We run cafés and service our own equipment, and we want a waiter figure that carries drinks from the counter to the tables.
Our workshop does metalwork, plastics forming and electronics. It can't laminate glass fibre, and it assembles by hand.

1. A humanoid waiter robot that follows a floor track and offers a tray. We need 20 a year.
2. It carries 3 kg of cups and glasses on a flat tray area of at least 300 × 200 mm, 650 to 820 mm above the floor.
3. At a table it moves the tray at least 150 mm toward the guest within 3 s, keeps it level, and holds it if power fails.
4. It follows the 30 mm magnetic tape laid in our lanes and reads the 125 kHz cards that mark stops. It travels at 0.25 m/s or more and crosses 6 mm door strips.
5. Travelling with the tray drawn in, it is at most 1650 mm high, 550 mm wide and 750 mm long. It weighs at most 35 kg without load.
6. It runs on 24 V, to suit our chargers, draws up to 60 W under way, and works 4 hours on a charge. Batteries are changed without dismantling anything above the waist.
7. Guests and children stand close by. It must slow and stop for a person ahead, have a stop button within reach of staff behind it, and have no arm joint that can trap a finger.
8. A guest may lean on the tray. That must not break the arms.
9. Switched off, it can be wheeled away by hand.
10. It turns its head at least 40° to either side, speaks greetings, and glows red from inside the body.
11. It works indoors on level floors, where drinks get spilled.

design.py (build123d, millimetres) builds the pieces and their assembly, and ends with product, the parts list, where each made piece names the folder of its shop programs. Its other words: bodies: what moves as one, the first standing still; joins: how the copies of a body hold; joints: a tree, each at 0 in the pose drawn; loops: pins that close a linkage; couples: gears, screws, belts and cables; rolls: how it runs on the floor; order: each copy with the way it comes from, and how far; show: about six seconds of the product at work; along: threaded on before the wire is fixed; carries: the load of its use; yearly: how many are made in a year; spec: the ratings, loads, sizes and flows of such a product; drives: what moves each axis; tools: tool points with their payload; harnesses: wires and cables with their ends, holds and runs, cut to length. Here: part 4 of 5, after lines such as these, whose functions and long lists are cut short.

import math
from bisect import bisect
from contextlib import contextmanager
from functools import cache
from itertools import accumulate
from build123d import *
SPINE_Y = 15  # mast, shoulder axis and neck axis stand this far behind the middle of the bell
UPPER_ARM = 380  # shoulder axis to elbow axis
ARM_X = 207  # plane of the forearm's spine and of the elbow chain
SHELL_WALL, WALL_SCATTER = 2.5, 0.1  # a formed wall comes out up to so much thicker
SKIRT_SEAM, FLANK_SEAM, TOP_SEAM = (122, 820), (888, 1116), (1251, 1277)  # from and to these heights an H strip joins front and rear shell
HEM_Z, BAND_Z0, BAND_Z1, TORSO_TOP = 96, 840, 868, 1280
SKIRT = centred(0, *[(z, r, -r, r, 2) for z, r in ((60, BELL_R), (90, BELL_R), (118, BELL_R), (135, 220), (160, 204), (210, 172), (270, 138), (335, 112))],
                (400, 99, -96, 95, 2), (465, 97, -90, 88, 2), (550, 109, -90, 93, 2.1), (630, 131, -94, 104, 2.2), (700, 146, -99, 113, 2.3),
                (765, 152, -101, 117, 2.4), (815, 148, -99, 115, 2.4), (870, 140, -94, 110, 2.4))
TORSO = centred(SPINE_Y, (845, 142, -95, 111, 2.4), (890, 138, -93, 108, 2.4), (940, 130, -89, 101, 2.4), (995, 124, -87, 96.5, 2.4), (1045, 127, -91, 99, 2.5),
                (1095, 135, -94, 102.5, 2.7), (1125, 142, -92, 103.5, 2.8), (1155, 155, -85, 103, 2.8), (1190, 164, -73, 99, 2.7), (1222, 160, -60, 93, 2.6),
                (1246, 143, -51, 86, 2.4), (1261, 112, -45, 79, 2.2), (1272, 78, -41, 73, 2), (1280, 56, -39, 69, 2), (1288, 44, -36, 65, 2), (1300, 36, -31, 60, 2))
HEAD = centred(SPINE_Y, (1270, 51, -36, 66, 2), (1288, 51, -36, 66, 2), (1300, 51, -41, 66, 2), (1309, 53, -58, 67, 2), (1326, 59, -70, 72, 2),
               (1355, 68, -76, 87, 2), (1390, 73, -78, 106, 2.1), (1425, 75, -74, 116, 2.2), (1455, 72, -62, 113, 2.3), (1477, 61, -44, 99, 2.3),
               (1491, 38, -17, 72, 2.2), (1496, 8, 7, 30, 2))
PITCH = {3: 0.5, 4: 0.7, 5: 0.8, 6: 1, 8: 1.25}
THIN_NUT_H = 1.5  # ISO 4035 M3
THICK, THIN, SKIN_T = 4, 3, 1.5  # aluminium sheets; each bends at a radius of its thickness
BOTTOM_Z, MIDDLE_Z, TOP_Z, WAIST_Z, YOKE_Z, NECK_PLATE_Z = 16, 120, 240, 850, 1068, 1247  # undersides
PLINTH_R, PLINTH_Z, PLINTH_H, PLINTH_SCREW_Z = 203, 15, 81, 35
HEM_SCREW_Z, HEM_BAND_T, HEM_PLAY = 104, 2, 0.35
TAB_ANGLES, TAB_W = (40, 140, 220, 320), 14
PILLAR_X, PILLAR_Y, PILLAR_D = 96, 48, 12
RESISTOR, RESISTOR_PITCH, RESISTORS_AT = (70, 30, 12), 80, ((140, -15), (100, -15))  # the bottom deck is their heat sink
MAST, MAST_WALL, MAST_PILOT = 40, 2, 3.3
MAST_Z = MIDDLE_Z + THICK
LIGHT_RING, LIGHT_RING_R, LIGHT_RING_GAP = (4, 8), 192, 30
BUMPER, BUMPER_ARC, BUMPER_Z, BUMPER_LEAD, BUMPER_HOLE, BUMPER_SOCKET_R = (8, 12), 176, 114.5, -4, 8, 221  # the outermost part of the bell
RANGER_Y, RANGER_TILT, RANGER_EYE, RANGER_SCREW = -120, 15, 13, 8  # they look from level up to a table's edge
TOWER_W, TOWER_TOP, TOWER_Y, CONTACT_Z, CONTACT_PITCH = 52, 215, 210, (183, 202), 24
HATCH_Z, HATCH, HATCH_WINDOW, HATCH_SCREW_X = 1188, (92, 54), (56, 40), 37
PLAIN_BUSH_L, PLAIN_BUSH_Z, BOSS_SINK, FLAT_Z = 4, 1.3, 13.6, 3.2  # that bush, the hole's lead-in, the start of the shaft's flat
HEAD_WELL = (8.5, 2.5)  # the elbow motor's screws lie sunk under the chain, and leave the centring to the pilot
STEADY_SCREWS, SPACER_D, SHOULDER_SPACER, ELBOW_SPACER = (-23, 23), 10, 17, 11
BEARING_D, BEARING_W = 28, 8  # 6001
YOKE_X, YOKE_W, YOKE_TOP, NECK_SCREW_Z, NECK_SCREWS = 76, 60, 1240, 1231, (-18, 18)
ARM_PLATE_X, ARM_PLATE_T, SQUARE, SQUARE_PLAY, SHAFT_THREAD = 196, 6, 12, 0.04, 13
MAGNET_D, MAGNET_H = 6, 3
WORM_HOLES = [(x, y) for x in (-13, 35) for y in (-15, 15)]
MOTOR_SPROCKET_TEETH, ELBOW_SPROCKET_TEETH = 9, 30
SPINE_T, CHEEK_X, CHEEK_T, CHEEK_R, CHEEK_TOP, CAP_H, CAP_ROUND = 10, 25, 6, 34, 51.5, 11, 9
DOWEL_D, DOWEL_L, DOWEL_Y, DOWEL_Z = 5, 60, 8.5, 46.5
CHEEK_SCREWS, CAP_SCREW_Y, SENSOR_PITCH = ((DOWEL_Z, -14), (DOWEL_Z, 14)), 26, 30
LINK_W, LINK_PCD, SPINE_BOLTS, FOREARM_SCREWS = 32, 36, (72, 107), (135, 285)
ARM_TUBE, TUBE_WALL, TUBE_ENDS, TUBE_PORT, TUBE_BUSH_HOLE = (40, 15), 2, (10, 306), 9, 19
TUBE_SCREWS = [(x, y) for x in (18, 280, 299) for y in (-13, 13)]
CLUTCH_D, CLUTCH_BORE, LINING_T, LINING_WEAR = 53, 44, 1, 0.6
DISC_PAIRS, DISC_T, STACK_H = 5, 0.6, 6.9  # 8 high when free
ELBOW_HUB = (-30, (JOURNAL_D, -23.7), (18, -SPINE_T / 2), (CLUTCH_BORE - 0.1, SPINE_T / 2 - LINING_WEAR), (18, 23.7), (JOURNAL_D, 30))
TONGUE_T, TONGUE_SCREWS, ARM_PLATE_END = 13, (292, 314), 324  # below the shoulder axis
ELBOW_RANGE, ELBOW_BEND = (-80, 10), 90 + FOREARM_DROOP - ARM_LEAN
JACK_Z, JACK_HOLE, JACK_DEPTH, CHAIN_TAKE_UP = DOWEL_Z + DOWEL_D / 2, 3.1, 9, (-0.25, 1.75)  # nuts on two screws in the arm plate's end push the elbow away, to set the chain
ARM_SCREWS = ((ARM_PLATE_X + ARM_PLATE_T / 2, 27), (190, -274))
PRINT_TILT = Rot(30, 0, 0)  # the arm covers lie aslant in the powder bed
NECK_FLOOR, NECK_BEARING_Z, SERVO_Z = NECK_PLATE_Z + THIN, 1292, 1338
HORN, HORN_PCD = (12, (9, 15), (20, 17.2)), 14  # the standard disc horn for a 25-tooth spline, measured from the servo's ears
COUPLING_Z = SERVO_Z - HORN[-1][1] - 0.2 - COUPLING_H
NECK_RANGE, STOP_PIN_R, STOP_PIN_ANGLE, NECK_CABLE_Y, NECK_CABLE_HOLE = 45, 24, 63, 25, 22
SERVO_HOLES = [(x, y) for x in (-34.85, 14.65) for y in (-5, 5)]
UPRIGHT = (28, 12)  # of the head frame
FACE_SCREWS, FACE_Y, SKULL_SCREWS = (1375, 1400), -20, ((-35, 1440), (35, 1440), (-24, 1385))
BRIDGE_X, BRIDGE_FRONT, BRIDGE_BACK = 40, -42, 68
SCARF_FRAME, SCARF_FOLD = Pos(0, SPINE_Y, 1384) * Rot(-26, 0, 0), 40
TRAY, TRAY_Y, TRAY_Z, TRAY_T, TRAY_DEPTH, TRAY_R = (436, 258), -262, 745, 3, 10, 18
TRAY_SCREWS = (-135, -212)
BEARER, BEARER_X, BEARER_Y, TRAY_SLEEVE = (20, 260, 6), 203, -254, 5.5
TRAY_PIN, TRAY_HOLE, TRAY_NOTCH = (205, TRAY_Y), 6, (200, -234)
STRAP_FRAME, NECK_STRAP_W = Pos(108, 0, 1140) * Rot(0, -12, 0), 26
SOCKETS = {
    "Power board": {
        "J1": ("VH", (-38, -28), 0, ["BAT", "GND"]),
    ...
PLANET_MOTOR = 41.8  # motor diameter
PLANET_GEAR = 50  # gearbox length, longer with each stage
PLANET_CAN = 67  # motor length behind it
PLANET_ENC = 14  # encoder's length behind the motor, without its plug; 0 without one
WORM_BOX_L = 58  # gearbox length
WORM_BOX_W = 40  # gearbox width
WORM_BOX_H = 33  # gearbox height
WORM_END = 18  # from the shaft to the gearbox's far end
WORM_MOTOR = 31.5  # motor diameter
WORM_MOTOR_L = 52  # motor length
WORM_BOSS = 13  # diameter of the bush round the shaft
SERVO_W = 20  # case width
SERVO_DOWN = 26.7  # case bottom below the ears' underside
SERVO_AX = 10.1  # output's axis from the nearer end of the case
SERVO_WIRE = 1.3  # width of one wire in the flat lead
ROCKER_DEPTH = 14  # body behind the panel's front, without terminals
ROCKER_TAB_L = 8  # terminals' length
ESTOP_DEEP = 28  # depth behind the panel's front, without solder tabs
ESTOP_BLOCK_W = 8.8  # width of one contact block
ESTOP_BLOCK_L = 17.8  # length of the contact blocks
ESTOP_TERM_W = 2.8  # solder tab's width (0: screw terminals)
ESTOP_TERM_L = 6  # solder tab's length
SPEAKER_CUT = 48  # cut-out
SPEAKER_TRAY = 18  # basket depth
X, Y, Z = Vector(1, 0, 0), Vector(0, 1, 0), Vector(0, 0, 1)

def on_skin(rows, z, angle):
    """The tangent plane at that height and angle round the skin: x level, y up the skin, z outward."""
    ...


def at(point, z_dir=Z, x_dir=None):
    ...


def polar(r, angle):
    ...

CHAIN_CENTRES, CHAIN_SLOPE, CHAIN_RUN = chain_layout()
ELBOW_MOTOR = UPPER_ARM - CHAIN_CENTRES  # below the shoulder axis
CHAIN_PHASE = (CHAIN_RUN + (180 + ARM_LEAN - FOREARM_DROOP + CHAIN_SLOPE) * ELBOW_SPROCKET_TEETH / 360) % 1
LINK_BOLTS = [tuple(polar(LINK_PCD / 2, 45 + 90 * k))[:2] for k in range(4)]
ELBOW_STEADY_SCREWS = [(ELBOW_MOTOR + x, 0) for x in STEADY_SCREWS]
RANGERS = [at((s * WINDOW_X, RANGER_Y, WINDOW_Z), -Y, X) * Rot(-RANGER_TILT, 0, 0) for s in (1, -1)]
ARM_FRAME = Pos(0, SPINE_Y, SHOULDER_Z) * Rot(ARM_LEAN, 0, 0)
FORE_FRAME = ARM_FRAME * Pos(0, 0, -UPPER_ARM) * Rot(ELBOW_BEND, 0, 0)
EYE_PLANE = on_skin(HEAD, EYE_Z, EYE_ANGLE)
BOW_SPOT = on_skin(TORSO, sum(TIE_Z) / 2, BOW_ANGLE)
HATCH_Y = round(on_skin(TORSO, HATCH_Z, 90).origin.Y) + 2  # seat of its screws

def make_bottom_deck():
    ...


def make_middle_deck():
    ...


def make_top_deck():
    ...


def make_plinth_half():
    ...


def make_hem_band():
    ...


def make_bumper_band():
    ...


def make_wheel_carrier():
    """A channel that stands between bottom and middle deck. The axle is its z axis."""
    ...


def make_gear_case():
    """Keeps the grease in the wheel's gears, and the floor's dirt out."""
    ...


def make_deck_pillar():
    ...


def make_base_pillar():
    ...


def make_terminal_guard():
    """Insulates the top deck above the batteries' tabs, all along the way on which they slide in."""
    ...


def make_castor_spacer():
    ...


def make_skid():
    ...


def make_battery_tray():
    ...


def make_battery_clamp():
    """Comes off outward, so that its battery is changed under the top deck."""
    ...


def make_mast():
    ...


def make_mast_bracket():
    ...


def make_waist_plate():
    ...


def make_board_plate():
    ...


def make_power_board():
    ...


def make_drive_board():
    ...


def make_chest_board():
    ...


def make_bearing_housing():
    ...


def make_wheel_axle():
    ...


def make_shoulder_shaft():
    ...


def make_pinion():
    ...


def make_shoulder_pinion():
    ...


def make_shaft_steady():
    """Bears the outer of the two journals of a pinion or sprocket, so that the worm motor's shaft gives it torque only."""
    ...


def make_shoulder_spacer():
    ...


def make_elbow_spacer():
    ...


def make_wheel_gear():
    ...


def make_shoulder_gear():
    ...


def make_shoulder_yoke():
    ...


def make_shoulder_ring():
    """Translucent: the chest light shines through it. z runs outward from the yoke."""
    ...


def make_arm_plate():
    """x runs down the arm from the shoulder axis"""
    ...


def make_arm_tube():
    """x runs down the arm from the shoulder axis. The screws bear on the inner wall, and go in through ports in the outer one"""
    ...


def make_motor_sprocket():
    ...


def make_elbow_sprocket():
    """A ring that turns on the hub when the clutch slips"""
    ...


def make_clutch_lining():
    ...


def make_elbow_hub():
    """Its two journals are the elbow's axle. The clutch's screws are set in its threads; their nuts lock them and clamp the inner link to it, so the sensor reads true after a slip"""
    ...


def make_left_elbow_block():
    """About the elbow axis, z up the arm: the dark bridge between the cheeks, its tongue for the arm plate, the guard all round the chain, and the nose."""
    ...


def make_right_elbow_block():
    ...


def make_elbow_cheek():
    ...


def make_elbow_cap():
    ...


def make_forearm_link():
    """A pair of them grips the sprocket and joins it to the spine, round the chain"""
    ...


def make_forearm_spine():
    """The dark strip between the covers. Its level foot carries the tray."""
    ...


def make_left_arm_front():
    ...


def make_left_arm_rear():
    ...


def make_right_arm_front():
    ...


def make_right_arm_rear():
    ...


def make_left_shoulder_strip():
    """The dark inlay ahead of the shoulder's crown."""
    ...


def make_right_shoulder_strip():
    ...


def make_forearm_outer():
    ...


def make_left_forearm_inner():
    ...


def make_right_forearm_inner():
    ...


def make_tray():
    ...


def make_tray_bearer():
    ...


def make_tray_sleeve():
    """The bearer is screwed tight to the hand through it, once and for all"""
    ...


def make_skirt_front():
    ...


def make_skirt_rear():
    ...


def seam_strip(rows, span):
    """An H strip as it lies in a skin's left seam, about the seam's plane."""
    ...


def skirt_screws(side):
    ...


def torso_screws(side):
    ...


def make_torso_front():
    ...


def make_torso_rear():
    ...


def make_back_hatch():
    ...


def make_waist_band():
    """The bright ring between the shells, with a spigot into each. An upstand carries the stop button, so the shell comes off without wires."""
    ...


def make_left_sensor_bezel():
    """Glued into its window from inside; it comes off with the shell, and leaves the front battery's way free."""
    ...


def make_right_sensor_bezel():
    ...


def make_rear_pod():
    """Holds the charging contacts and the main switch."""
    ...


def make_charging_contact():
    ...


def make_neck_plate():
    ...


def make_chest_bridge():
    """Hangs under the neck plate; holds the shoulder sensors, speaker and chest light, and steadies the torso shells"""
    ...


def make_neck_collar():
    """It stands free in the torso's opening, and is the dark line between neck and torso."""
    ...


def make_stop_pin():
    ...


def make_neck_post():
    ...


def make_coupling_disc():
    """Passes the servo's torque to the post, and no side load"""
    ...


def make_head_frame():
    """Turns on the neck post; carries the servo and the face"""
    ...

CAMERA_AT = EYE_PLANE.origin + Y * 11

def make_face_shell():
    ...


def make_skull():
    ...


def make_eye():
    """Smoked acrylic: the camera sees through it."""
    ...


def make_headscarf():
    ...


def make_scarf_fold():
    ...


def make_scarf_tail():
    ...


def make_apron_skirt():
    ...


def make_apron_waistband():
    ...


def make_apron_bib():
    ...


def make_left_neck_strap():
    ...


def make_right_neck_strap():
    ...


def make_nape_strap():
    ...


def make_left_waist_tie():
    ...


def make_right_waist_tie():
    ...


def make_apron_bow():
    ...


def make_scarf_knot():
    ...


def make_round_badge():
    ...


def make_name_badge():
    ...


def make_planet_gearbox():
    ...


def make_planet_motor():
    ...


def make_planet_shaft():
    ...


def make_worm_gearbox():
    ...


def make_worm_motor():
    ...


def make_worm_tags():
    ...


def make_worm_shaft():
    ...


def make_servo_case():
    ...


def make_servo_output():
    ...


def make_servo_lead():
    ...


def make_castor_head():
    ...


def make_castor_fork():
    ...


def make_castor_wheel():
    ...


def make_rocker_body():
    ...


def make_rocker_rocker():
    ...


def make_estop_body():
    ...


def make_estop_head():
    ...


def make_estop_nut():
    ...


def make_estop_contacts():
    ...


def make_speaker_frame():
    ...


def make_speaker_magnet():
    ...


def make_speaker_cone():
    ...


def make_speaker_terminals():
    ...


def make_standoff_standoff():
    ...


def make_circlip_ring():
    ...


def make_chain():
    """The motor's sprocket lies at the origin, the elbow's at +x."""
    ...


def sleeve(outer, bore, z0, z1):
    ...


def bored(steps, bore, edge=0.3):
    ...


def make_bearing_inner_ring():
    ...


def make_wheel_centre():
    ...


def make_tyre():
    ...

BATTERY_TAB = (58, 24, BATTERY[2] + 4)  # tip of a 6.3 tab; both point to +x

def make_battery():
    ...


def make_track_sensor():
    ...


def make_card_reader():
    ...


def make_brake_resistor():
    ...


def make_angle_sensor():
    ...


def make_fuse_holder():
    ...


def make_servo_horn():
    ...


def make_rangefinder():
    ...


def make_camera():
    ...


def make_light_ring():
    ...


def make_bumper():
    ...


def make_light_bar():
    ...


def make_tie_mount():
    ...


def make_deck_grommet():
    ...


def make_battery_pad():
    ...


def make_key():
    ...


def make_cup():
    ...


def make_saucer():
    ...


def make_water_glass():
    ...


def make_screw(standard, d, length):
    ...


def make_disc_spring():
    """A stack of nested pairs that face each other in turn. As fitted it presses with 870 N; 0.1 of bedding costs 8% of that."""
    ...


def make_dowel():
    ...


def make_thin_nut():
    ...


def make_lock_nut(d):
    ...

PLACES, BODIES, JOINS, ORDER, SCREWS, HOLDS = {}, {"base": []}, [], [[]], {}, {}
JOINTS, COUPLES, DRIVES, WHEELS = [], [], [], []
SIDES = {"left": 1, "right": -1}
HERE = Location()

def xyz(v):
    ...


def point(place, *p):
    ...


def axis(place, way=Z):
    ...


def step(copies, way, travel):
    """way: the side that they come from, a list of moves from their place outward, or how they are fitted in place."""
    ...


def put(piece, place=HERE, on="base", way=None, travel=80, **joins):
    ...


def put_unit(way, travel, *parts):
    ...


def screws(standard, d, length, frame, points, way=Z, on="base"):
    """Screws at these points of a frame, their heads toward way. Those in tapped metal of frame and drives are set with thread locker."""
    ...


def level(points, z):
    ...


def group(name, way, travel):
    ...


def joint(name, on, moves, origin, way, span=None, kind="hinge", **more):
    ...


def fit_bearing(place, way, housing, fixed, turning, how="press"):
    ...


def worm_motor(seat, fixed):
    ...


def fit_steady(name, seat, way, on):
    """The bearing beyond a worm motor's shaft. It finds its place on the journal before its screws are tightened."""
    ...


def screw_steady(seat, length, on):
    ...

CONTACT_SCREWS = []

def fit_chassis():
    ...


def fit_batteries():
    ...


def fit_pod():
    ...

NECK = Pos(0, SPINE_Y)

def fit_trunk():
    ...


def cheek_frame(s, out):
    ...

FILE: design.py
def fit_forearm(side, s):
    fore, hub, grip = side + " forearm", FORE_FRAME * at((s * ARM_X, 0, 0), s * X, Z), SPINE_T / 2 + THIN
    axle = put("Elbow hub", hub, fore)
    put("Magnet", hub * Pos(0, 0, ELBOW_HUB[-1][1] - MAGNET_H), fore, s * X, 15, glue=axle)
    sprocket = put("Elbow sprocket", hub, fore, s * X, 50)
    put(side.title() + " elbow block", ARM_FRAME * Pos(s * ARM_X, 0, -UPPER_ARM), side + " upper arm", s * X, 70)
    for name, out, link_z, lining_z in (("inner", -s * X, -grip, -SPINE_T / 2), ("outer", s * X, SPINE_T / 2, SPINE_T / 2 - LINING_T)):
        with group(f"{side} {name} link", out, 40):
            link = put("Forearm link", hub * Pos(0, 0, link_z), fore)
            put("Clutch lining", hub * Pos(0, 0, lining_z), fore, -out, 20, glue=link)
        ORDER[-1][-1]["turn"] = {"at": xyz(hub.position), "axis": xyz(X), "angle": 90}  # it goes on hanging down, and is swung up into the nose
    put("Forearm spine", FORE_FRAME * at((s * ARM_X, 0, 0), -X, Z), fore, axis(FORE_FRAME), 80)
    put_unit(s * X, 30, *[("Disc spring", hub * Pos(x, y, grip), fore) for x, y in LINK_BOLTS])
    bolts = [(x, 0) for x in SPINE_BOLTS]
    screws("ISO4762", 4, 30, hub, level(LINK_BOLTS, grip + STACK_H), on=fore)
    screws("ISO4762", 4, 25, hub, level(bolts, grip), on=fore)
    put_unit(-s * X, 30, *[("Lock nut M4", hub * at((x, y, -grip), -Z), fore) for x, y in LINK_BOLTS + bolts])
    frame = FORE_FRAME * Pos(s * ARM_X, 0)
    put("Forearm outer", frame * Rot(0, 0, 90 - 90 * s), fore, s * X, 40)
    put(side.title() + " forearm inner", frame, fore, -s * X, 40)
    screws("TAPPING", 2.9, 19, frame, [(-s * (SPINE_T / 2 + 3), 0, z) for z in FOREARM_SCREWS], -s * X, fore)
    return sprocket


def fit_cheeks(side, s):
    arm = side + " upper arm"
    for out in (-1, 1):
        frame = cheek_frame(s, out)
        with group(f"{side} {'outer' if out > 0 else 'inner'} cheek", axis(frame), 70):
            cheek = put("Elbow cheek", frame, arm)
            put("Flanged bush", frame * Rot(180, 0, 0), arm, -axis(frame), 20, press=cheek)
            for k in (1, -1) if out < 0 else ():
                put("Dowel", frame * Pos(DOWEL_Z, k * DOWEL_Y, -CHEEK_X - DOWEL_L / 2), arm, -axis(frame), 20, press=cheek)
        screws("TAPPING", 2.9, 16, frame, level(CHEEK_SCREWS, CHEEK_T), on=arm)
    put("Angle sensor", sensor := frame * at(Z * CHEEK_T, Z, Y), arm, s * X, 30)
    screws("ISO7380", 3, 8, sensor, [(k * SENSOR_PITCH / 2, 0, 3) for k in (1, -1)], on=arm)


def fit_arm(side, s):
    arm, elbow, rotor = side + " upper arm", side + " elbow", side + " elbow motor"
    plate = ARM_FRAME * at((s * ARM_PLATE_X, 0, 0), s * X, -Z)
    seat = plate * Pos(ELBOW_MOTOR, 0)
    meshed = seat * Rot(0, 0, s * (90 + CHAIN_SLOPE + (1 - CHAIN_PHASE) * 360 / MOTOR_SPROCKET_TEETH))
    with group(side + " arm", s * X, 100):
        bone = put("Arm plate", plate, arm)
        put("Plain bush", seat * Pos(0, 0, ARM_PLATE_T - PLAIN_BUSH_L), arm, s * X, 20, press=bone)
        gearbox, *_, driver = put_unit(-s * X, 40, *worm_motor(seat, arm), ("Worm motor shaft", meshed, rotor))
        screws("ISO7380", 4, 8, seat, level(WORM_HOLES, ARM_PLATE_T - HEAD_WELL[1]), on=arm)
        small = put("Motor sprocket", meshed * Pos(0, 0, ARM_X - ARM_PLATE_X), rotor, s * X, 30)
        with group(side + " forearm", axis(plate, X), 80):
            large = fit_forearm(side, s)
            fit_cheeks(side, s)
            for k, name in ((1, "first"), (-1, "second")):
                jack = plate * at((ARM_PLATE_END, k * DOWEL_Y, ARM_PLATE_T / 2), X, Y)
                with group(f"{side} {name} jack", -axis(jack), 30):
                    screws("ISO4017", 3, 12, jack, [Z * (UPPER_ARM - ARM_PLATE_END - JACK_Z - 2)], on=arm)
                    for z in (THIN_NUT_H, 0):
                        put("Thin nut M3", jack * Pos(0, 0, z), arm, -axis(jack), 15)
        put_unit(-s * X, 20, *[("Tongue washer", plate * at((x, 0, -TONGUE_T), -Z), arm) for x in TONGUE_SCREWS])
        screws("ISO7380", 5, 20, plate, [(x, 0, -TONGUE_T - 1.2) for x in TONGUE_SCREWS], -Z, arm)
        chain = put("Chain", ARM_FRAME * at((s * ARM_X, 0, -ELBOW_MOTOR), X, -Z), arm, "threaded")  # the guard leads its open end round the sprocket
        put_unit(s * X, 20, *[("Elbow spacer", plate * Pos(x, y, ARM_PLATE_T), arm) for x, y in TUBE_SCREWS + ELBOW_STEADY_SCREWS])
        under = ARM_PLATE_T + ELBOW_SPACER
        with group(side + " arm tube", s * X, 30):
            put("Arm tube", plate * Pos(0, 0, under + ARM_TUBE[1] / 2), arm)
            fit_steady(elbow, inside := seat * Pos(0, 0, under + TUBE_WALL), [s * X * 2, axis(plate, -X) * 80], arm)
        screws("ISO7380", 4, 18, plate, level(TUBE_SCREWS, under + TUBE_WALL), on=arm)
        screw_steady(inside, 22, arm)
    put("Shoulder washer", plate * Pos(0, 0, ARM_PLATE_T), arm, s * X, 50)
    screws("ISO7380", 6, 12, plate, [Z * (ARM_PLATE_T + 1.6)], on=arm)
    # all of this range with the tray lifted off; with it on, the controller keeps the tray level and clear of the apron
    joint(elbow, arm, side + " forearm", point(FORE_FRAME, s * ARM_X, 0, 0), -X, list(ELBOW_RANGE))
    joint(rotor, arm, rotor, seat.position, -X)
    COUPLES.append({"follows": rotor, "drive": elbow, "between": [small, large], "belt": chain})
    # 3.5 N m at 8 rpm, 5 N m at the current limit, geared 30 to 9; the brake is the self-locking worm
    DRIVES.append({"joint": elbow, "by": [gearbox, driver], "rated": 11.2, "peak": 16, "speed": 14, "brake": True})


SERVO = NECK * at(Z * SERVO_Z, -Z, X)


def fit_head():
    with group("head frame", Z, 60):
        frame = put("Head frame", NECK, "head")
        for z in (BEARING_W, 0):
            fit_bearing(NECK * Pos(0, 0, NECK_BEARING_Z + z), -Z, frame, "head", "base", "glue")
    put("Circlip", NECK * Pos(0, 0, NECK_BEARING_Z + 2 * BEARING_W + 0.05), way=Z, travel=40)
    put("Coupling disc", NECK * Pos(0, 0, COUPLING_Z), way=Z, travel=40)
    with group("servo", Z, 80):
        *servo, _ = put_unit(None, 0, ("Servo output", SERVO), ("Servo case", SERVO, "head"), ("Servo lead", SERVO, "head"))
        put("Servo horn", SERVO, way=-Z, travel=20)
        screws("ISO4762", 3, 6, SERVO, [Z * HORN[-1][1]])
        screws("ISO4762", 3, 4, SERVO, [(s * HORN_PCD / 2, 0, HORN[-1][1]) for s in (1, -1)])
    screws("TAPPING", 2.9, 9.5, SERVO, level(SERVO_HOLES, 0), -Z, "head")
    with group("face", -Y, 120):
        face = put("Face shell", on="head")
        put("Eye", EYE_PLANE.offset(-3).location, "head", EYE_PLANE.z_dir, 20, glue=face)
        put("Camera", at(CAMERA_AT, Y), "head", Y, 30, glue=face)
    screws("TAPPING", 2.9, 19, HERE, [(0, FACE_Y + UPRIGHT[1], z) for z in FACE_SCREWS], Y, "head")
    joint("neck", "base", "head", (0, SPINE_Y, NECK_BEARING_Z + BEARING_W), Z, [-NECK_RANGE, NECK_RANGE])
    DRIVES.append({"joint": "neck", "by": servo, "rated": 0.3, "peak": 0.9, "speed": 45})


def fit_plinth():
    for s in (1, -1):
        put("Plinth half", at(Z * PLINTH_Z, Z, s * X), way=s * Y, travel=280)
    for a in TAB_ANGLES:
        screws("ISO7380", 4, 8, HERE, [polar(PLINTH_R, a) + Z * PLINTH_SCREW_Z], polar(1, a))


def fit_seam_strips(piece, y, shell):
    for turn in (0, 180):
        put(piece, Pos(0, y) * Rot(0, 0, turn), way=Y, travel=20, glue=shell)


def screw_skirt(band, s):
    band = put(band, at(Z * HEM_Z, Z, s * X), way=s * Y, travel=300)
    for spot in skirt_screws(s)[:2]:
        screws("ISO7380", 4, 10, spot.location, [Z * HEM_BAND_T])
    screw_shell(skirt_screws(s)[2:])
    return band


def screw_shell(spots):
    for spot in spots:
        screws("ISO7380", 4, 8, spot.location, [Z * WALL_SCATTER])


def fit_covers():
    with group("front skirt", -Y, 300):
        skirt = put("Skirt front")
        fit_seam_strips("Skirt seam strip", 0, skirt)
        for side, ranger in zip(SIDES, RANGERS):
            put(side.title() + " sensor bezel", way=Y, glue=skirt)
            put("Rangefinder", ranger, way=-axis(ranger), travel=30)
            screws("TAPPING", 2.9, 6.5, ranger, [(x, 0, -1.6) for x in (-RANGER_SCREW, RANGER_SCREW)], -Z)
    band = screw_skirt("Bumper band", -1)
    put("Bumper", Pos(0, 0, BUMPER_Z), way="wound", glue=band)  # a straight rubber section, laid round the band from its socket on
    with group("front torso", -Y, 300):
        torso = put("Torso front")
        for piece in ("Flank seam strip", "Top seam strip"):
            fit_seam_strips(piece, SPINE_Y, torso)
    screw_shell(torso_screws(-1))
    put("Skirt rear", way=Y, travel=300)
    screw_skirt("Hem band", 1)
    put("Torso rear", way=Y, travel=300)
    screw_shell(torso_screws(1))
    put("Back hatch", way=Y, travel=40)
    screws("TAPPING", 2.9, 13, HERE, [(s * HATCH_SCREW_X, HATCH_Y, HATCH_Z) for s in (1, -1)], Y)
    put("Skull", on="head", way=Y, travel=120)
    screws("TAPPING", 2.9, 9.5, HERE, [(x, SPINE_Y + 3, z) for x, z in SKULL_SCREWS], Y, "head")
    for side, s in SIDES.items():
        arm, back = side + " upper arm", axis(ARM_FRAME, Y)
        put("Elbow cap", cap := cheek_frame(s, 1) * Pos(0, 0, CHEEK_T), arm, s * X, 40)
        screws("ISO7380", 3, 8, cap, [(0, k * CAP_SCREW_Y, 3) for k in (1, -1)], on=arm)
        front = put(side.title() + " arm front", ARM_FRAME * PRINT_TILT, arm, -back, 70)
        put(side.title() + " shoulder strip", ARM_FRAME, arm, axis(ARM_FRAME), 30, glue=front)
        put(side.title() + " arm rear", ARM_FRAME * PRINT_TILT, arm, back, 100)
        screws("TAPPING", 2.9, 19, ARM_FRAME, [(s * x, 8, z) for x, z in ARM_SCREWS], Y, arm)


def dress():
    ties = [put(side.title() + " waist tie", way="tied", tie="Torso rear-1") for side in SIDES]
    skirt = put("Apron skirt", way="tied")
    put("Apron waistband", way="tied", sew=skirt)
    knot = put("Apron bow", BOW_SPOT.offset(3).location, way="tied")  # the ends of both ties, knotted
    JOINS.extend([tie, other, how] for tie in ties for other, how in ((skirt, "sew"), (knot, "tie")))
    nape = put("Nape strap", way="tied", tie="Torso rear-1")  # one loop with the neck straps, hung round the neck
    straps = [put("Left neck strap", STRAP_FRAME, way="tied", sew=nape), put("Right neck strap", Rot(0, 0, 180) * STRAP_FRAME * Rot(0, 0, 180), way="tied", sew=nape)]
    bib = put("Apron bib", way="tied", sew=skirt)
    JOINS.extend([strap, bib, "sew"] for strap in straps)
    for piece, z, angle in (("Round badge", 1087, -90), ("Name badge", 1108, -56)):
        put(piece, (spot := on_skin(TORSO, z, angle)).offset(3).location, way=spot.z_dir, travel=30, glue=bib)
    scarf = put("Headscarf", SCARF_FRAME, "head", "tied", rests="Skull-1")  # knotted tight round the head
    JOINS.append([scarf, "Face shell-1", "rests"])
    fold = put("Scarf fold", SCARF_FRAME, "head", "tied", sew=scarf)
    put("Scarf tail", on_skin(HEAD, 1356, 90).offset(5).location, "head", "tied", sew=fold)
    put("Scarf knot", on_skin(HEAD, 1436, 42).offset(3).location, "head", "tied", sew=scarf)


def fit_tray():
    carrier, under = "left forearm", TRAY_Z - TRAY_T
    for side, s in SIDES.items():
        fore = side + " forearm"
        put_unit(-Z, 20, *[("Tray sleeve", Pos(s * ARM_X, y, under), fore) for y in TRAY_SCREWS])
        bearer = put("Tray bearer", at((s * BEARER_X, BEARER_Y, under - BEARER[2] / 2), s * Z, s * X), fore, -Z, 30)
        screws("ISO7380", 4, 25, HERE, [(s * ARM_X, y, under - BEARER[2]) for y in TRAY_SCREWS], -Z, fore)
        screws("ISO4762", 3, 6, HERE, [(s * TRAY_PIN[0], TRAY_PIN[1], under)], on=fore)  # its head is the pin
        JOINS.append(["Tray-1", bearer, "rests"])
    tray = put("Tray", Pos(0, TRAY_Y, TRAY_Z), carrier, [Z * 3.3, -Y * 150])
    floor = TRAY_Z - TRAY_DEPTH
    for x in (-35, 121):
        saucer = put("Saucer", Pos(x, -310, floor), carrier, Z, rests=tray)
        put("Cup", Pos(x, -310, floor + 4) * Rot(0, 0, 160), carrier, Z, rests=saucer)
        put("Water glass", Pos(x - 80, -345, floor), carrier, Z, rests=tray)


# ---------------------------------------------------------------- wiring
# Rails
#   BAT   24 V: two 12 V 12 Ah batteries with a 7.5 A fuse between them, then a 5 A fuse; charged at the rear contacts through a 2 A fuse and a diode
#   VM    24 V, 5 A: behind main switch, relay and soft-start transistor, for the neck and for the wheels (3 A) or the arms (3.4 A), which never run together
#         stop button, bumper and drive board each cut relay and transistor, and brake the wheels; the drive board reads the loop, and keeps it open until it is reset
#   AUX   24 V, 2 A fuse: behind the main switch, for relay coil and converters
#   +12V  2 A converter on drive and on chest board, for the lights (0.8 A) and the track sensor
#   +5V   2 A converter on drive and on chest board, for controller, card reader, camera and amplifier
#   SERVO 5 V, 2 A converter on the chest board, fed from VM
#   +3V3  from each controller, for encoders, rangefinders and angle sensors
# Units, their driver or input, and their harness
#   wheel motors and encoders: drive board J2, J3, DRV8871 at 1.5 A; Chassis
#   brake resistors: drive board J10; Chassis.  At a stop K1 takes each wheel motor off its driver and puts it on its resistor: 15 W of 50 at full speed
#         half a second after the main switch is turned off K2 opens these circuits, and the robot is wheeled by hand
#   track sensor, card reader: drive board J4, J5; Chassis.  Rangefinders: J6, J7.  Light ring: J8
#   shoulder motors and sensors: chest board J3, J4, DRV8871 at 0.85 A; Left and Right shoulder
#   elbow motors and sensors: chest board J5, J6, DRV8871 at 0.85 A; Left and Right elbow
#   neck servo and camera: chest board J7; Head.  Speaker: J8.  Chest lights: J9
#   main switch, charging contacts: power board J2; Pod.  Stop button: J3; Mast.  Bumper: J4
HARNESSES = []
POWER, DRIVE, CHEST = SOCKETS
MOTOR_WIRES = ["AWG22 silicone red", "AWG22 silicone black"]
RAIL_WIRES = ["AWG18 silicone red", "AWG18 silicone black", "AWG22 silicone orange"]


def fine(*colours):
    return [f"AWG26 silicone {colour}" for colour in colours]


def socket(board, ref):
    return {"board": board + "-1", "ref": ref, "keyed": "labelled " + ref}


def end(copy, by, spot, out, row=X, place=None, **more):
    """A wire end, given in the coordinates of the copy that it is on. place: that of a copy which is fitted later."""
    piece, _, number = copy.rpartition("-")
    place = PLACES[piece][int(number) - 1] if place is None else place
    return {"on": copy, "by": by, "at": xyz(point(place, *spot)), "out": xyz(axis(place, out)), "row": xyz(axis(place, row)), **more}


def hold(spot, along, tie=None):
    return {"at": xyz(spot), "along": xyz(along), **({"tie": tie} if tie else {})}


def mount(host, place, lift, on="base", leave=None):
    """Sticks a tie mount on; the bundle runs along its y, lift above the face."""
    way = [axis(place) * 8, leave] if leave else axis(place)
    return hold(point(place, 0, 0, lift), axis(place, Y), put("Tie mount", place, on, way, 200, glue=host))


def cores(plug, to, sizes, amps, first=1):
    """Wires from the pins of a board's plug, counted from first, to the pins of another end."""
    return [(plug, first + k, f"{to}.{k + 1}", size, amps) for k, size in enumerate(sizes)]


def harness(name, ends, holds, runs, wires):
    nets = {key: SOCKETS[e["board"][:-2]][e["ref"]][3] for key, e in ends.items() if "board" in e}
    limit = lambda size, amps: amps if "AWG18" in size else min(amps, 2 if "AWG22" in size else 1)
    HARNESSES.append({"name": name, "after": ORDER[0][-1]["put"][0], "ends": ends, "holds": holds, "runs": runs,
                      "wires": [[nets[plug][pin - 1] if nets else "MIDDLE", f"{plug}.{pin}", to, size, limit(size, amps)] for plug, pin, to, size, amps in wires]})


def wire_base():
    under_deck = mount("Middle deck-1", at((-60, 0, MIDDLE_Z), -Z, Y), 8.6, leave=-X * 200)
    floor = {"ahead": mount("Middle deck-1", at((-30, -44, MIDDLE_Z), -Z, X), 6.2, leave=-X * 220),
             "middle": mount("Middle deck-1", at((12, -12, MIDDLE_Z), -Z, Y), 6.8, leave=X * 220),
             "behind": mount("Middle deck-1", at((-14, 156, MIDDLE_Z), -Z, X), 6, leave=Y * 120),
             "stern": mount("Middle deck-1", at((-46, 182, MIDDLE_Z), -Z, Y), 6, leave=Y * 100)}
    under_top = mount("Top deck-1", at((102, 5, TOP_Z), -Z, X), 6, leave=X * 150)
    on_top = mount("Top deck-1", at((0, -92, TOP_Z + THIN), Z, Y), 5.6)
    tab = lambda n, s: end(f"Battery-{n}", "spade 6.3", (BATTERY_TAB[0], s * BATTERY_TAB[1], BATTERY_TAB[2]), X, Y)
    pillar = lambda n, z, d: hold(point(PLACES["Deck pillar"][n - 1], (1 if n < 3 else -1) * (PILLAR_D + d) / 2, 0, z), Z, f"Deck pillar-{n}")
    for name, n, s in (("Front", 1, -1), ("Rear", 2, 1)):
        harness(name + " battery link", {"tab": tab(n, -s), "fuse": end("Fuse holder-1", "lead", (s * 11, 0, 15.5), s * X, Y)}, {},
                [["tab", 45, [83, SPINE_Y + s * 38, 224.5], "fuse"]], cores("tab", "fuse", ["AWG18 silicone blue"], 5))
    sleeved = lambda *via: {"via": list(via), "cover": "sleeve"}
    harness("Battery", {"plug": socket(POWER, "J1"), "plus": tab(1, -1), "minus": tab(2, 1)},
            {"pillar": pillar(2, 92, 6), "deck": under_top},
            [sleeved("plug", 105, [108, -42, 286], [120, -46, 250], "pillar"), sleeved("pillar", 85, [102, -62, 196], [88, -78, 218], "plus"),
             sleeved("pillar", 80, [102, -32, 202], "deck", 130, [94, 34, 234], [86, 48, 234], [92, 92, 228], "minus")],
            cores("plug", "plus", RAIL_WIRES[:1], 5) + cores("plug", "minus", RAIL_WIRES[1:2], 5, 2))
    ring = lambda k: {"on": CONTACT_SCREWS[k], "by": "ring M3", "at": [CONTACT_PITCH / 2, TOWER_Y - 2.5, CONTACT_Z[k]], "out": xyz(-X), "row": xyz(-Y)}
    harness("Pod", {"power": socket(POWER, "J2"), "minus": ring(0), "plus": ring(1),
                    "switch": end("Main switch-1", "spade 4.8", (0, 0, -ROCKER_DEPTH - ROCKER_TAB_L), -Z, Y, pitch=7)},
            {"mouth": hold((24, 164, 146), polar(1, -35)), "deck": mount("Middle deck-1", at((92, 136, MAST_Z), Z, polar(1, 40)), 7.6),
             "pillar": pillar(1, 70, 7.5), "fork": hold((118, 28, 250), Z)},
            [["switch", 110, [-8, 188, 146], [-36, 186, 146], [-34, 166, 146], [4, 172, 144], "mouth"], ["minus", 85, [-10, 194, 178], [0, 178, 156], "mouth"],
             ["plus", 105, [-14, 192, 198], [-4, 174, 164], "mouth"],
             {"via": ["mouth", 85, [62, 154, 138], "deck", 132, [108, 76, 142], "pillar", 65, "fork"], "cover": "braid"}, ["fork", 65, [110, 34, 286], "power"]],
            cores("power", "switch", ["AWG18 silicone red", "AWG18 silicone brown"], 5) + cores("power", "plus", MOTOR_WIRES[:1], 2, 3)
            + cores("power", "minus", MOTOR_WIRES[1:], 2, 4))
    motor = lambda n: end(f"Wheel motor-{n}", "JST PH 6", (0, -0.2 * PLANET_MOTOR, -PLANET_GEAR - PLANET_CAN - PLANET_ENC - 4.5), -Z)
    wheel = ["AWG24 silicone red", "AWG24 silicone black", *fine("green", "blue", "yellow", "white")]
    harness("Chassis", {**{ref: socket(DRIVE, ref) for ref in ("J2", "J3", "J4", "J5", "J10")}, "left": motor(1), "right": motor(2),
                        **{side + " brake": end(f"Brake resistor-{n}", "lead", Z * RESISTOR[2], Z) for n, side in enumerate(SIDES, 1)},
                        "track": end("Track sensor-1", "lead", (-30, 0, 16), Z), "card": end("Card reader-1", "lead", (16, -8, 10), Z)},
            {"deck": under_deck, **floor, "fork": hold((-118, 2, 236), Z)},
            [["left", 90, [-83, 162, 82], [-76, 180, 106], "stern", 55, [-20, 177, 113], "behind", 195, [-14, 90, 113], [-18, 22, 110], "deck"],
             ["right", 135, [84, 34, 80], [60, -8, 108], "middle", 80, "deck"],
             ["left brake", 180, [126, -15, 80], [60, -15, 108], "middle"], ["right brake", 145, [92, -15, 72], [54, -12, 106], "middle"],
             ["track", 100, [-30, -72, 92], "ahead", 70, [-32, -14, 110], "deck"], ["card", 135, [-72, -56, 78], [-40, -68, 104], "ahead"],
             {"via": ["deck", 165, [-86, 0, 111], [-100, 0, 128], "fork"], "cover": "braid"},
             *(["fork", cut, [-117, 0.7 * y, 262], [-108, y, 277], ref]
               for ref, y, cut in (("J2", -6, 65), ("J3", -28, 75), ("J4", 14, 70), ("J5", 28, 75), ("J10", -44, 90)))],
            cores("J2", "left", wheel, 1.5) + cores("J3", "right", wheel, 1.5)
            + cores("J10", "left brake", fine("brown", "brown"), 0.9) + cores("J10", "right brake", fine("orange", "orange"), 0.9, 3)
            + cores("J4", "track", fine("red", "black", "yellow", "white"), 0.1) + cores("J5", "card", fine("red", "black", "white"), 0.1))
    ranger = lambda n: end(f"Rangefinder-{n}", "JST PH 4", (0, 19.5, -6.6), -Z, place=RANGERS[n - 1])
    echo = cores("plug", "sensor", fine("red", "yellow", "white", "black"), 0.1)
    harness("Left rangefinder", {"plug": socket(DRIVE, "J6"), "sensor": ranger(1)}, {"deck": on_top},
            [["sensor", 190, [88, -96, 222], [112, -84, 212], [110, -84, 246], [78, -90, 254], "deck", 105, [-40, -84, 262], [-57, -62, 277], "plug"]], echo)
    harness("Right rangefinder", {"plug": socket(DRIVE, "J7"), "sensor": ranger(2)}, {},
            [["sensor", 150, [-88, -96, 222], [-112, -84, 212], [-110, -82, 246], [-89, -68, 274], "plug"]], echo)
    harness("Light ring", {"plug": socket(DRIVE, "J8"), "ring": end("Light ring-1", "lead", polar(LIGHT_RING_R - 4, 125), polar(-1, 125), Z)},
            {"pillar": pillar(3, 70, 2.6)}, [["ring", 150, [-102, 84, 138], "pillar", 110, [-116, 45, 250], [-108, 43, 276], "plug"]],
            cores("plug", "ring", fine("red", "black"), 0.45))
    harness("Board link", {"power": socket(POWER, "J5"), "drive": socket(DRIVE, "J1")}, {},
            [["power", 125, [26, -38, 296], [-26, -38, 296], "drive"]], cores("power", "drive", RAIL_WIRES + [f"AWG22 silicone {colour}" for colour in ("blue", "white", "yellow")], 3.4))


def wire_bumper():
    """Laid while the base is open; its plug is reached through the side seam, before the rear skirt goes on."""
    out = polar(1, BUMPER_LEAD)
    edge = {"on": "Bumper-1", "by": "JST PH 2", "at": xyz(out * BUMPER_SOCKET_R + Z * BUMPER_Z), "out": xyz(-out), "row": xyz(Z.cross(out)), "after": "@front torso"}
    harness("Bumper", {"plug": socket(POWER, "J4"), "edge": edge}, {"rim": mount("Middle deck-1", at((165, -14, MIDDLE_Z), -Z, Y), 5.4, leave=X * 100)},
            [["edge", 60, "rim", 260, [125, -10, 113], [104, -4, 113], [99, 0, 130], [116, -4, 245], [108, -4, 275], "plug"]],
            cores("plug", "edge", fine("brown", "white"), 0.1))


def wire_trunk():
    ties = {name: hold((0, SPINE_Y + MAST / 2 + 3.8, z), Z, "Mast-1") for name, z in (("foot", 345), ("knee", 490), ("thigh", 635), ("hip", 780))}
    harness("Mast", {"power": socket(POWER, "J6"), "drive": socket(DRIVE, "J9"), "rails": socket(CHEST, "J1"), "serial": socket(CHEST, "J2"), "loop": socket(POWER, "J3"),
                     "stop": end("Stop button contacts-1", "solder", (-ESTOP_BLOCK_W / 2, 0, 1 - ESTOP_DEEP - ESTOP_TERM_L), -X, Y, pitch=ESTOP_BLOCK_L - 1.6 * ESTOP_TERM_W)},
            {**ties, "fork": hold((0, 66, 878), (Z * 2 + Y).normalized())},
            [["power", 110, [36, 28, 298], [14, 44, 318], "foot"], ["drive", 100, [-30, 44, 298], "foot"], ["loop", 150, [92, 18, 284], [40, 40, 306], "foot"],
             {"via": ["foot", 147, "knee", 147, "thigh", 147, "hip", 110, [0, 54, 851], "fork"], "cover": "braid"},
             ["fork", 46, [8, 79, 899], "rails"], ["fork", 50, [-10, 72, 901], "serial"], ["fork", 60, [14, 80, 908], "stop"]],
            cores("power", "rails", RAIL_WIRES, 4) + cores("drive", "serial", fine("green", "white", "black"), 0.1) + cores("loop", "stop", fine("yellow", "brown"), 0.1))
    for n, (side, s) in enumerate(SIDES.items(), 1):
        harness(side.title() + " shoulder", {"plug": socket(CHEST, f"J{2 + n}"), "motor": worm_tags(n), "sensor": sensor_lead(n, s)},
                {"bridge": mount("Chest bridge-1", at((s * BRIDGE_X, 58, 1166), s * X, Z), 5.4, leave=Y * 200)},
                [["motor", 115, [s * 88, 30, 1000], [s * 72, 64, 1000], [s * 54, 73, 1001], "plug"],
                 ["plug", 195, [s * 43, 72, 1022], [s * 45, 78, 1148], "bridge", 50, "sensor"]], JOINT_WIRES)
    harness("Speaker", {"plug": socket(CHEST, "J8"), "tags": end("Speaker terminals-1", "solder", (0, 0.8 - SPEAKER_CUT / 2, -SPEAKER_TRAY - 1.25), -Y, pitch=6)}, {},
            [{"via": ["plug", 175, [-18, 69, 1022], [-4, 54, 1130], "tags"], "cover": "twisted"}], cores("plug", "tags", fine("red", "black"), 0.5))
    harness("Chest lights", {"plug": socket(CHEST, "J9"), "upper": end("Light bar-1", "lead", (71, -6, 1), -Y), "lower": end("Light bar-2", "lead", (71, 0, 2), Z, Y)},
            {"mast": mount("Mast-1", at((MAST / 2, 8, 1006), X, Z), 5.6)},
            [["plug", 85, [25, 66, 1016], [28, 40, 1019], "mast"], ["mast", 65, [18, -20, 1018], "lower"], ["mast", 210, [36, -24, 1030], [68, -42, 1140], "upper"]],
            cores("plug", "upper", fine("red", "black"), 0.2) + cores("plug", "lower", fine("red", "black"), 0.2, 3))


JOINT_WIRES = cores("plug", "motor", MOTOR_WIRES, 0.85) + cores("plug", "sensor", fine("black", "red", "white"), 0.02, 3)


def worm_tags(n):
    return end(f"Worm motor tags-{n}", "solder", (WORM_END - WORM_BOX_L - WORM_MOTOR_L - 8, 0, -WORM_BOX_H / 2), -X, Y, pitch=0.66 * WORM_MOTOR)


def sensor_lead(n, side):
    return end(f"Angle sensor-{n}", "lead", (0, side * 9, 3), side * Y, pitch=1.3)


def wire_elbows():
    """The harness crosses the shoulder in a loop through the ring; nothing crosses the elbow."""
    for n, (side, s) in enumerate(SIDES.items(), 1):
        arm, on_arm = side + " upper arm", lambda *spots: [xyz(point(ARM_FRAME, s * x, y, z)) for x, y, z in spots]
        box_x, box_y = ARM_PLATE_X - WORM_BOX_H / 2, WORM_BOX_W / 2
        harness(side.title() + " elbow", {"plug": socket(CHEST, f"J{4 + n}"), "motor": worm_tags(n + 2), "sensor": sensor_lead(n + 2, -1)},
                {"trunk": mount(f"Worm motor gearbox-{n}", at((s * (YOKE_X + WORM_BOX_H / 2), SPINE_Y + box_y, 1112), Y, X), 6),
                 "arm": mount(f"Worm motor gearbox-{n + 2}", ARM_FRAME * at((s * box_x, box_y, -54), Y, X), 6, arm),
                 "plate": mount(f"Arm plate-{n}", ARM_FRAME * at((s * ARM_PLATE_X, 0, -186), -s * X, Y), 5.4, arm, Y * 200)},
                [["plug", 170, [s * 60, 75, 982], [s * 86, 50, 1060], "trunk", 185, [s * 98, 47, 1158], [s * 118, 55, 1184], [s * 143, 55, 1188], *on_arm((168, 36, -14)), "arm"],
                 ["arm", 155, *on_arm((180, 27, -135), (179, 16, -164)), "motor"],
                 ["arm", 145, *on_arm((189, 23, -135)), "plate", 205, *on_arm((191, 0, -214), (199, 0, -238), (207, 0, -275), (209, 0, -308), (225, 0, -324), (232, 0, -336), (236, 0, -350)), "sensor"]],
                JOINT_WIRES)

def wire_head():
    harness("Head", {"plug": socket(CHEST, "J7"), "camera": end("Camera-1", "lead", (0, 0, 22), Z, pitch=1.3),
                     "servo": end("Servo lead-1", "lead", (SERVO_AX + 9.8, 0, 4 - SERVO_DOWN), X, Y, pitch=SERVO_WIRE)},
            {"bridge": HOLDS["neck"], "head": mount("Servo case-1", SERVO * at((-4, -SERVO_W / 2, -9), -Y, X), 6, "head")},
            [["plug", 200, [3, 72, 1024], [24, 56, 1140], "bridge", 185, [22, 44, 1220], [2, 40, 1243], [0, 44, 1290], [-3, 42, 1320], "head"],
             ["head", 85, [6, 32, 1372], [32, 24, 1368], "servo"], ["head", 120, [10, 28, 1380], [44, 6, 1388], "camera"]],
            cores("plug", "servo", fine("red", "brown", "orange"), 1) + cores("plug", "camera", fine("red", "black", "green", "white"), 0.1, 4))


fit_chassis()
fit_batteries()
fit_pod()
wire_base()
step(["Main switch-1", "Main switch rocker-1"], Y, 40)  # plugged in front of its hole, then snapped in
wire_bumper()
fit_plinth()
fit_trunk()
wire_trunk()
for arm_side in SIDES.items():
    fit_arm(*arm_side)
wire_elbows()
fit_head()
wire_head()
fit_covers()
dress()
fit_tray()


def placed(piece, shape=None):
    shape = make_screw(*SCREWS[piece][:3]) if shape is None else shape
    return [shape.moved(place) for place in PLACES[piece]]


if __name__ == "__main__":
    assembly = Compound(children=[
        *placed("Bottom deck", make_bottom_deck()),  # Bottom deck
        *placed("Skid", make_skid()),  # Skid
        *placed("Brake resistor", make_brake_resistor()),  # Brake resistor
        *placed("Track sensor", make_track_sensor()),  # Track sensor
        *placed("Card reader", make_card_reader()),  # Card reader
        *placed("Wheel carrier", make_wheel_carrier()),  # Wheel carrier
        *placed("Flanged bush", bored((-6, (12, 0), (18, 1)), 10)),  # Flanged bush
        *placed("Bearing housing", make_bearing_housing()),  # Bearing housing
        *placed("Bearing outer ring", bored((0, (BEARING_D, BEARING_W)), 17.6)),  # Bearing outer ring
        *placed("Bearing inner ring", make_bearing_inner_ring()),  # Bearing inner ring
        *placed("Wheel axle", make_wheel_axle()),  # Wheel axle
        *placed("Wheel motor gearbox", make_planet_gearbox()),  # Wheel motor gearbox
        *placed("Wheel motor", make_planet_motor()),  # Wheel motor
        *placed("Wheel motor shaft", make_planet_shaft()),  # Wheel motor shaft
        *placed("Key", make_key()),  # Key
        *placed("Wheel gear", make_wheel_gear()),  # Wheel gear
        *placed("Pinion", make_pinion()),  # Pinion
        *placed("Wheel centre", make_wheel_centre()),  # Wheel centre
        *placed("Tyre", make_tyre()),  # Tyre
        *placed("Circlip", make_circlip_ring()),  # Circlip
        *placed("Gear case", make_gear_case()),  # Gear case
        *placed("Base pillar", make_base_pillar()),  # Base pillar
        *placed("Middle deck", make_middle_deck()),  # Middle deck
        *placed("Deck pillar", make_deck_pillar()),  # Deck pillar
        *placed("Mast bracket", make_mast_bracket()),  # Mast bracket
        *placed("Castor spacer", make_castor_spacer()),  # Castor spacer
        *placed("Castor head", make_castor_head()),  # Castor head
        *placed("Castor fork", make_castor_fork()),  # Castor fork
        *placed("Castor wheel", make_castor_wheel()),  # Castor wheel
        *placed("Deck grommet", make_deck_grommet()),  # Deck grommet
        *placed("Battery tray", make_battery_tray()),  # Battery tray
        *placed("Mast", make_mast()),  # Mast
        *placed("Lock nut M6", make_lock_nut(6)),  # Lock nut M6
        *placed("Light ring", make_light_ring()),  # Light ring
        *placed("Top deck", make_top_deck()),  # Top deck
        *placed("Terminal guard", make_terminal_guard()),  # Terminal guard
        *placed("Fuse holder", make_fuse_holder()),  # Fuse holder
        *placed("Board standoff", make_standoff_standoff()),  # Board standoff
        *placed("Power board", make_power_board()),  # Power board
        *placed("Drive board", make_drive_board()),  # Drive board
        *placed("Battery", make_battery()),  # Battery
        *placed("Battery clamp", make_battery_clamp()),  # Battery clamp
        *placed("Battery pad", make_battery_pad()),  # Battery pad
        *placed("Left sensor bezel", make_left_sensor_bezel()),  # Left sensor bezel
        *placed("Rangefinder", make_rangefinder()),  # Rangefinder
        *placed("Right sensor bezel", make_right_sensor_bezel()),  # Right sensor bezel
        *placed("Rear pod", make_rear_pod()),  # Rear pod
        *placed("Charging contact", make_charging_contact()),  # Charging contact
        *placed("Main switch", make_rocker_body()),  # Main switch
        *placed("Main switch rocker", make_rocker_rocker()),  # Main switch rocker
        *placed("Stop button body", make_estop_body()),  # Stop button body
        *placed("Stop button head", make_estop_head()),  # Stop button head
        *placed("Stop button nut", make_estop_nut()),  # Stop button nut
        *placed("Stop button contacts", make_estop_contacts()),  # Stop button contacts
        *placed("Tie mount", make_tie_mount()),  # Tie mount
        *placed("Plinth half", make_plinth_half()),  # Plinth half
        *placed("Bumper", make_bumper()),  # Bumper
        *placed("Waist plate", make_waist_plate()),  # Waist plate
        *placed("Waist band", make_waist_band()),  # Waist band
        *placed("Insert", sleeve(5, 4, -6, 0)),  # Insert
        *placed("Shoulder yoke", make_shoulder_yoke()),  # Shoulder yoke
        *placed("Shoulder shaft", make_shoulder_shaft()),  # Shoulder shaft
        *placed("Plain bush", bored((0, (WORM_BOSS, PLAIN_BUSH_L)), 10)),  # Plain bush
        *placed("Worm motor gearbox", make_worm_gearbox()),  # Worm motor gearbox
        *placed("Worm motor", make_worm_motor()),  # Worm motor
        *placed("Worm motor tags", make_worm_tags()),  # Worm motor tags
        *placed("Worm motor shaft", make_worm_shaft()),  # Worm motor shaft
        *placed("Shoulder gear", make_shoulder_gear()),  # Shoulder gear
        *placed("Shoulder pinion", make_shoulder_pinion()),  # Shoulder pinion
        *placed("Shoulder spacer", make_shoulder_spacer()),  # Shoulder spacer
        *placed("Shaft steady", make_shaft_steady()),  # Shaft steady
        *placed("Magnet", sleeve(MAGNET_D, 0, 0, MAGNET_H)),  # Magnet
        *placed("Shoulder ring", make_shoulder_ring()),  # Shoulder ring
        *placed("Chest bridge", make_chest_bridge()),  # Chest bridge
        *placed("Angle sensor", make_angle_sensor()),  # Angle sensor
        *placed("Speaker frame", make_speaker_frame()),  # Speaker frame
        *placed("Speaker magnet", make_speaker_magnet()),  # Speaker magnet
        *placed("Speaker cone", make_speaker_cone()),  # Speaker cone
        *placed("Speaker terminals", make_speaker_terminals()),  # Speaker terminals
        *placed("Light bar", make_light_bar()),  # Light bar
        *placed("Neck plate", make_neck_plate()),  # Neck plate
        *placed("Neck post", make_neck_post()),  # Neck post
        *placed("Stop pin", make_stop_pin()),  # Stop pin
        *placed("Neck collar", make_neck_collar()),  # Neck collar
        *placed("Board plate", make_board_plate()),  # Board plate
        *placed("Chest board", make_chest_board()),  # Chest board
        *placed("Arm plate", make_arm_plate()),  # Arm plate
        *placed("Arm tube", make_arm_tube()),  # Arm tube
        *placed("Motor sprocket", make_motor_sprocket()),  # Motor sprocket
        *placed("Left elbow block", make_left_elbow_block()),  # Left elbow block
        *placed("Tongue washer", sleeve(15, 5.3, 0, 1.2)),  # Tongue washer
        *placed("Elbow sprocket", make_elbow_sprocket()),  # Elbow sprocket
        *placed("Elbow hub", make_elbow_hub()),  # Elbow hub
        *placed("Clutch lining", make_clutch_lining()),  # Clutch lining
        *placed("Disc spring", make_disc_spring()),  # Disc spring
        *placed("Forearm link", make_forearm_link()),  # Forearm link
        *placed("Forearm spine", make_forearm_spine()),  # Forearm spine
        *placed("Lock nut M4", make_lock_nut(4)),  # Lock nut M4
        *placed("Forearm outer", make_forearm_outer()),  # Forearm outer
        *placed("Left forearm inner", make_left_forearm_inner()),  # Left forearm inner
        *placed("Chain", make_chain()),  # Chain
        *placed("Elbow spacer", make_elbow_spacer()),  # Elbow spacer
        *placed("Elbow cheek", make_elbow_cheek()),  # Elbow cheek
        *placed("Dowel", make_dowel()),  # Dowel
        *placed("Thin nut M3", make_thin_nut()),  # Thin nut M3
        *placed("Shoulder washer", sleeve(18, 6.4, 0, 1.6)),  # Shoulder washer
        *placed("Right elbow block", make_right_elbow_block()),  # Right elbow block
        *placed("Right forearm inner", make_right_forearm_inner()),  # Right forearm inner
        *placed("Head frame", make_head_frame()),  # Head frame
        *placed("Servo output", make_servo_output()),  # Servo output
        *placed("Servo case", make_servo_case()),  # Servo case
        *placed("Servo lead", make_servo_lead()),  # Servo lead
        *placed("Servo horn", make_servo_horn()),  # Servo horn
        *placed("Coupling disc", make_coupling_disc()),  # Coupling disc
        *placed("Face shell", make_face_shell()),  # Face shell
        *placed("Eye", make_eye()),  # Eye
        *placed("Camera", make_camera()),  # Camera
        *placed("Skirt front", make_skirt_front()),  # Skirt front
        *placed("Hem band", make_hem_band()),  # Hem band
        *placed("Bumper band", make_bumper_band()),  # Bumper band
        *placed("Skirt seam strip", seam_strip(SKIRT, SKIRT_SEAM)),  # Skirt seam strip
        *placed("Flank seam strip", seam_strip(TORSO, FLANK_SEAM)),  # Flank seam strip
        *placed("Top seam strip", seam_strip(TORSO, TOP_SEAM)),  # Top seam strip
        *placed("Torso front", make_torso_front()),  # Torso front
        *placed("Skirt rear", make_skirt_rear()),  # Skirt rear
        *placed("Torso rear", make_torso_rear()),  # Torso rear
        *placed("Back hatch", make_back_hatch()),  # Back hatch
        *placed("Skull", make_skull()),  # Skull
        *placed("Elbow cap", make_elbow_cap()),  # Elbow cap
        *placed("Left arm front", make_left_arm_front()),  # Left arm front
        *placed("Left shoulder strip", make_left_shoulder_strip()),  # Left shoulder strip
        *placed("Right shoulder strip", make_right_shoulder_strip()),  # Right shoulder strip
        *placed("Left arm rear", make_left_arm_rear()),  # Left arm rear
        *placed("Right arm front", make_right_arm_front()),  # Right arm front
        *placed("Right arm rear", make_right_arm_rear()),  # Right arm rear
        *placed("Left waist tie", make_left_waist_tie()),  # Left waist tie
        *placed("Right waist tie", make_right_waist_tie()),  # Right waist tie
        *placed("Apron skirt", make_apron_skirt()),  # Apron skirt
        *placed("Apron waistband", make_apron_waistband()),  # Apron waistband
        *placed("Apron bow", make_apron_bow()),  # Apron bow
        *placed("Nape strap", make_nape_strap()),  # Nape strap
        *placed("Left neck strap", make_left_neck_strap()),  # Left neck strap
        *placed("Right neck strap", make_right_neck_strap()),  # Right neck strap
        *placed("Apron bib", make_apron_bib()),  # Apron bib
        *placed("Round badge", make_round_badge()),  # Round badge
        *placed("Name badge", make_name_badge()),  # Name badge
        *placed("Headscarf", make_headscarf()),  # Headscarf
        *placed("Scarf fold", make_scarf_fold()),  # Scarf fold
        *placed("Scarf tail", make_scarf_tail()),  # Scarf tail
        *placed("Scarf knot", make_scarf_knot()),  # Scarf knot
        *placed("Tray", make_tray()),  # Tray
        *placed("Tray sleeve", make_tray_sleeve()),  # Tray sleeve
        *placed("Tray bearer", make_tray_bearer()),  # Tray bearer
        *placed("Saucer", make_saucer()),  # Saucer
        *placed("Cup", make_cup()),  # Cup
        *placed("Water glass", make_water_glass()),  # Water glass
        *placed("Button screw M3x6"),  # Button screw M3x6
        *placed("Button screw M3x8"),  # Button screw M3x8
        *placed("Button screw M4x10"),  # Button screw M4x10
        *placed("Button screw M4x12"),  # Button screw M4x12
        *placed("Button screw M4x18"),  # Button screw M4x18
        *placed("Button screw M4x22"),  # Button screw M4x22
        *placed("Button screw M4x25"),  # Button screw M4x25
        *placed("Button screw M4x8"),  # Button screw M4x8
        *placed("Button screw M5x10"),  # Button screw M5x10
        *placed("Button screw M5x12"),  # Button screw M5x12
        *placed("Button screw M5x20"),  # Button screw M5x20
        *placed("Button screw M6x12"),  # Button screw M6x12
        *placed("Button screw M8x16"),  # Button screw M8x16
        *placed("Cap screw M3x4"),  # Cap screw M3x4
        *placed("Cap screw M3x6"),  # Cap screw M3x6
        *placed("Cap screw M4x10"),  # Cap screw M4x10
        *placed("Cap screw M4x25"),  # Cap screw M4x25
        *placed("Cap screw M4x30"),  # Cap screw M4x30
        *placed("Cap screw M6x60"),  # Cap screw M6x60
        *placed("Countersunk screw M4x10"),  # Countersunk screw M4x10
        *placed("Hexagon screw M3x12"),  # Hexagon screw M3x12
        *placed("Set screw M4x6"),  # Set screw M4x6
        *placed("Tapping screw 2.9x13"),  # Tapping screw 2.9x13
        *placed("Tapping screw 2.9x16"),  # Tapping screw 2.9x16
        *placed("Tapping screw 2.9x19"),  # Tapping screw 2.9x19
        *placed("Tapping screw 2.9x6.5"),  # Tapping screw 2.9x6.5
        *placed("Tapping screw 2.9x9.5"),  # Tapping screw 2.9x9.5
        *placed("Tapping screw 4.2x9.5"),  # Tapping screw 4.2x9.5
    ])

APRON_CLOTH, SCARF_CLOTH = "#e3b5a4 fabric", "#c4476f fabric"
MADE = {
    ("aluminium 5052-H32", "aluminium"): ["Bottom deck", "Middle deck", "Top deck", "Wheel carrier", "Battery clamp", "Shaft steady", "Waist plate", "Board plate", "Shoulder yoke", "Neck plate"],
    ("aluminium 5052-H32", "black paint"): ["Plinth half", "Battery tray"],
    ("aluminium 6061-T6", "aluminium"): ["Deck pillar", "Base pillar", "Castor spacer", "Bearing housing", "Arm plate", "Neck post", "Stop pin", "Tray bearer", "Tray sleeve", "Shoulder spacer", "Elbow spacer"],
    ("aluminium 6063-T6", "aluminium"): ["Mast", "Arm tube"],
    ("aluminium 6061-T6", "black anodised aluminium"): ["Elbow cheek"],
    ("aluminium 7075-T6", "aluminium"): ["Forearm link"],  # the clutch's springs bend it with up to 240 MPa
    ("aluminium 7075-T6", "dark grey anodised aluminium"): ["Elbow sprocket", "Elbow hub"],
    ("steel C45", "blackened steel"): ["Wheel axle", "Pinion", "Shoulder pinion", "Wheel gear", "Shoulder gear", "Motor sprocket"],
    ("stainless steel 316, cold-drawn", "steel"): ["Shoulder shaft"],  # not magnetic: it holds the angle sensor's magnet
    ("mild steel S235", "zinc steel"): ["Mast bracket"],
    ("brass C260", "nickel"): ["Charging contact"],
    ("phosphor bronze", "bronze"): ["Clutch lining"],
    ("FR4", "green"): ["Power board", "Drive board", "Chest board"],
    ("acetal (POM)", "black plastic"): ["Forearm spine", "Skid", "Coupling disc"],
    ("PETG", "white plastic"): ["Skirt front", "Skirt rear", "Torso front", "Torso rear", "Tray"],
    ("PA12", "white paint"): ["Left arm front", "Left arm rear", "Right arm front", "Right arm rear", "Forearm outer", "Left forearm inner", "Right forearm inner", "Face shell", "Skull", "Back hatch"],
    ("PA12", "black paint"): ["Left elbow block", "Right elbow block", "Left shoulder strip", "Right shoulder strip", "Left sensor bezel", "Right sensor bezel", "Rear pod", "Neck collar"],
    ("PA12", "silver paint"): ["Waist band", "Elbow cap"],
    ("PA12", "light grey plastic"): ["Chest bridge", "Head frame", "Gear case"],
    ("resin", "#ff9a2e plastic"): ["Shoulder ring"],
    ("acrylic", "black plastic"): ["Eye"],
    ("acrylic", "#b9bfd0 plastic"): ["Round badge"],
    ("resin", "#5a4636 plastic"): ["Name badge"],
    ("ABS", "black plastic"): ["Hem band", "Bumper band", "Terminal guard"],
    ("fabric", APRON_CLOTH): ["Apron skirt", "Apron waistband", "Apron bib", "Left neck strap", "Right neck strap", "Nape strap", "Left waist tie", "Right waist tie", "Apron bow"],
    ("fabric", SCARF_CLOTH): ["Headscarf", "Scarf fold", "Scarf tail", "Scarf knot"],
}


def thread(d, start, end, male=False, pitch=None):
    return {"male": male, "d": d, "pitch": pitch or PITCH[d], "from": xyz(start), "to": xyz(end)}


def unit(name, material, finish, grams, *threads, **more):
    return {"bought": name, "material": material, "finish": finish, "grams": grams, **({"threads": list(threads)} if threads else {}), **more}


PLANET = "planetary gear motor 42 mm, 24 V, 110 rpm, 2.7 N m, encoder"
WORM = "worm gear motor 24 V 10 rpm, 3.5 N m, 58 x 40, shaft 8 mm"
NECK_SERVO = "hobby servo standard 55 g, metal gears, 1 N m"
DRIVE_WHEEL = "polyurethane drive wheel 120 x 24, aluminium centre, bore 12 with keyway"
CASTOR = "swivel castor, stem or bolt hole 50 x 18, M8 x 15, 40 kg"
STOP = "emergency stop button 16 mm, 30 mm head, twist release, 1 NC"
ROCKER = "round rocker switch, hole 20, on-off, 10 A 250 V"
LOUDSPEAKER = "full-range loudspeaker 52 x 52 x 32, 8 ohm, 5 W"
BOUGHT = {
    **{piece: {"bought": size[3]} for piece, size in SCREWS.items()},
    "Lock nut M4": {"bought": "ISO10511 M4"},
    "Lock nut M6": {"bought": "ISO7040 M6"},
    "Thin nut M3": {"bought": "ISO4035 M3"},
    "Dowel": {"bought": f"ISO2338 {DOWEL_D}x{DOWEL_L}"},
    "Insert": {"bought": "INSERT M4x6"},
    "Magnet": unit(f"diametrically magnetised neodymium disc {MAGNET_D} x {MAGNET_H}, N35, for on-axis angle sensors", "NdFeB", "nickel", 0.64),
    "Bearing outer ring": {"bought": "BEARING 6001"},
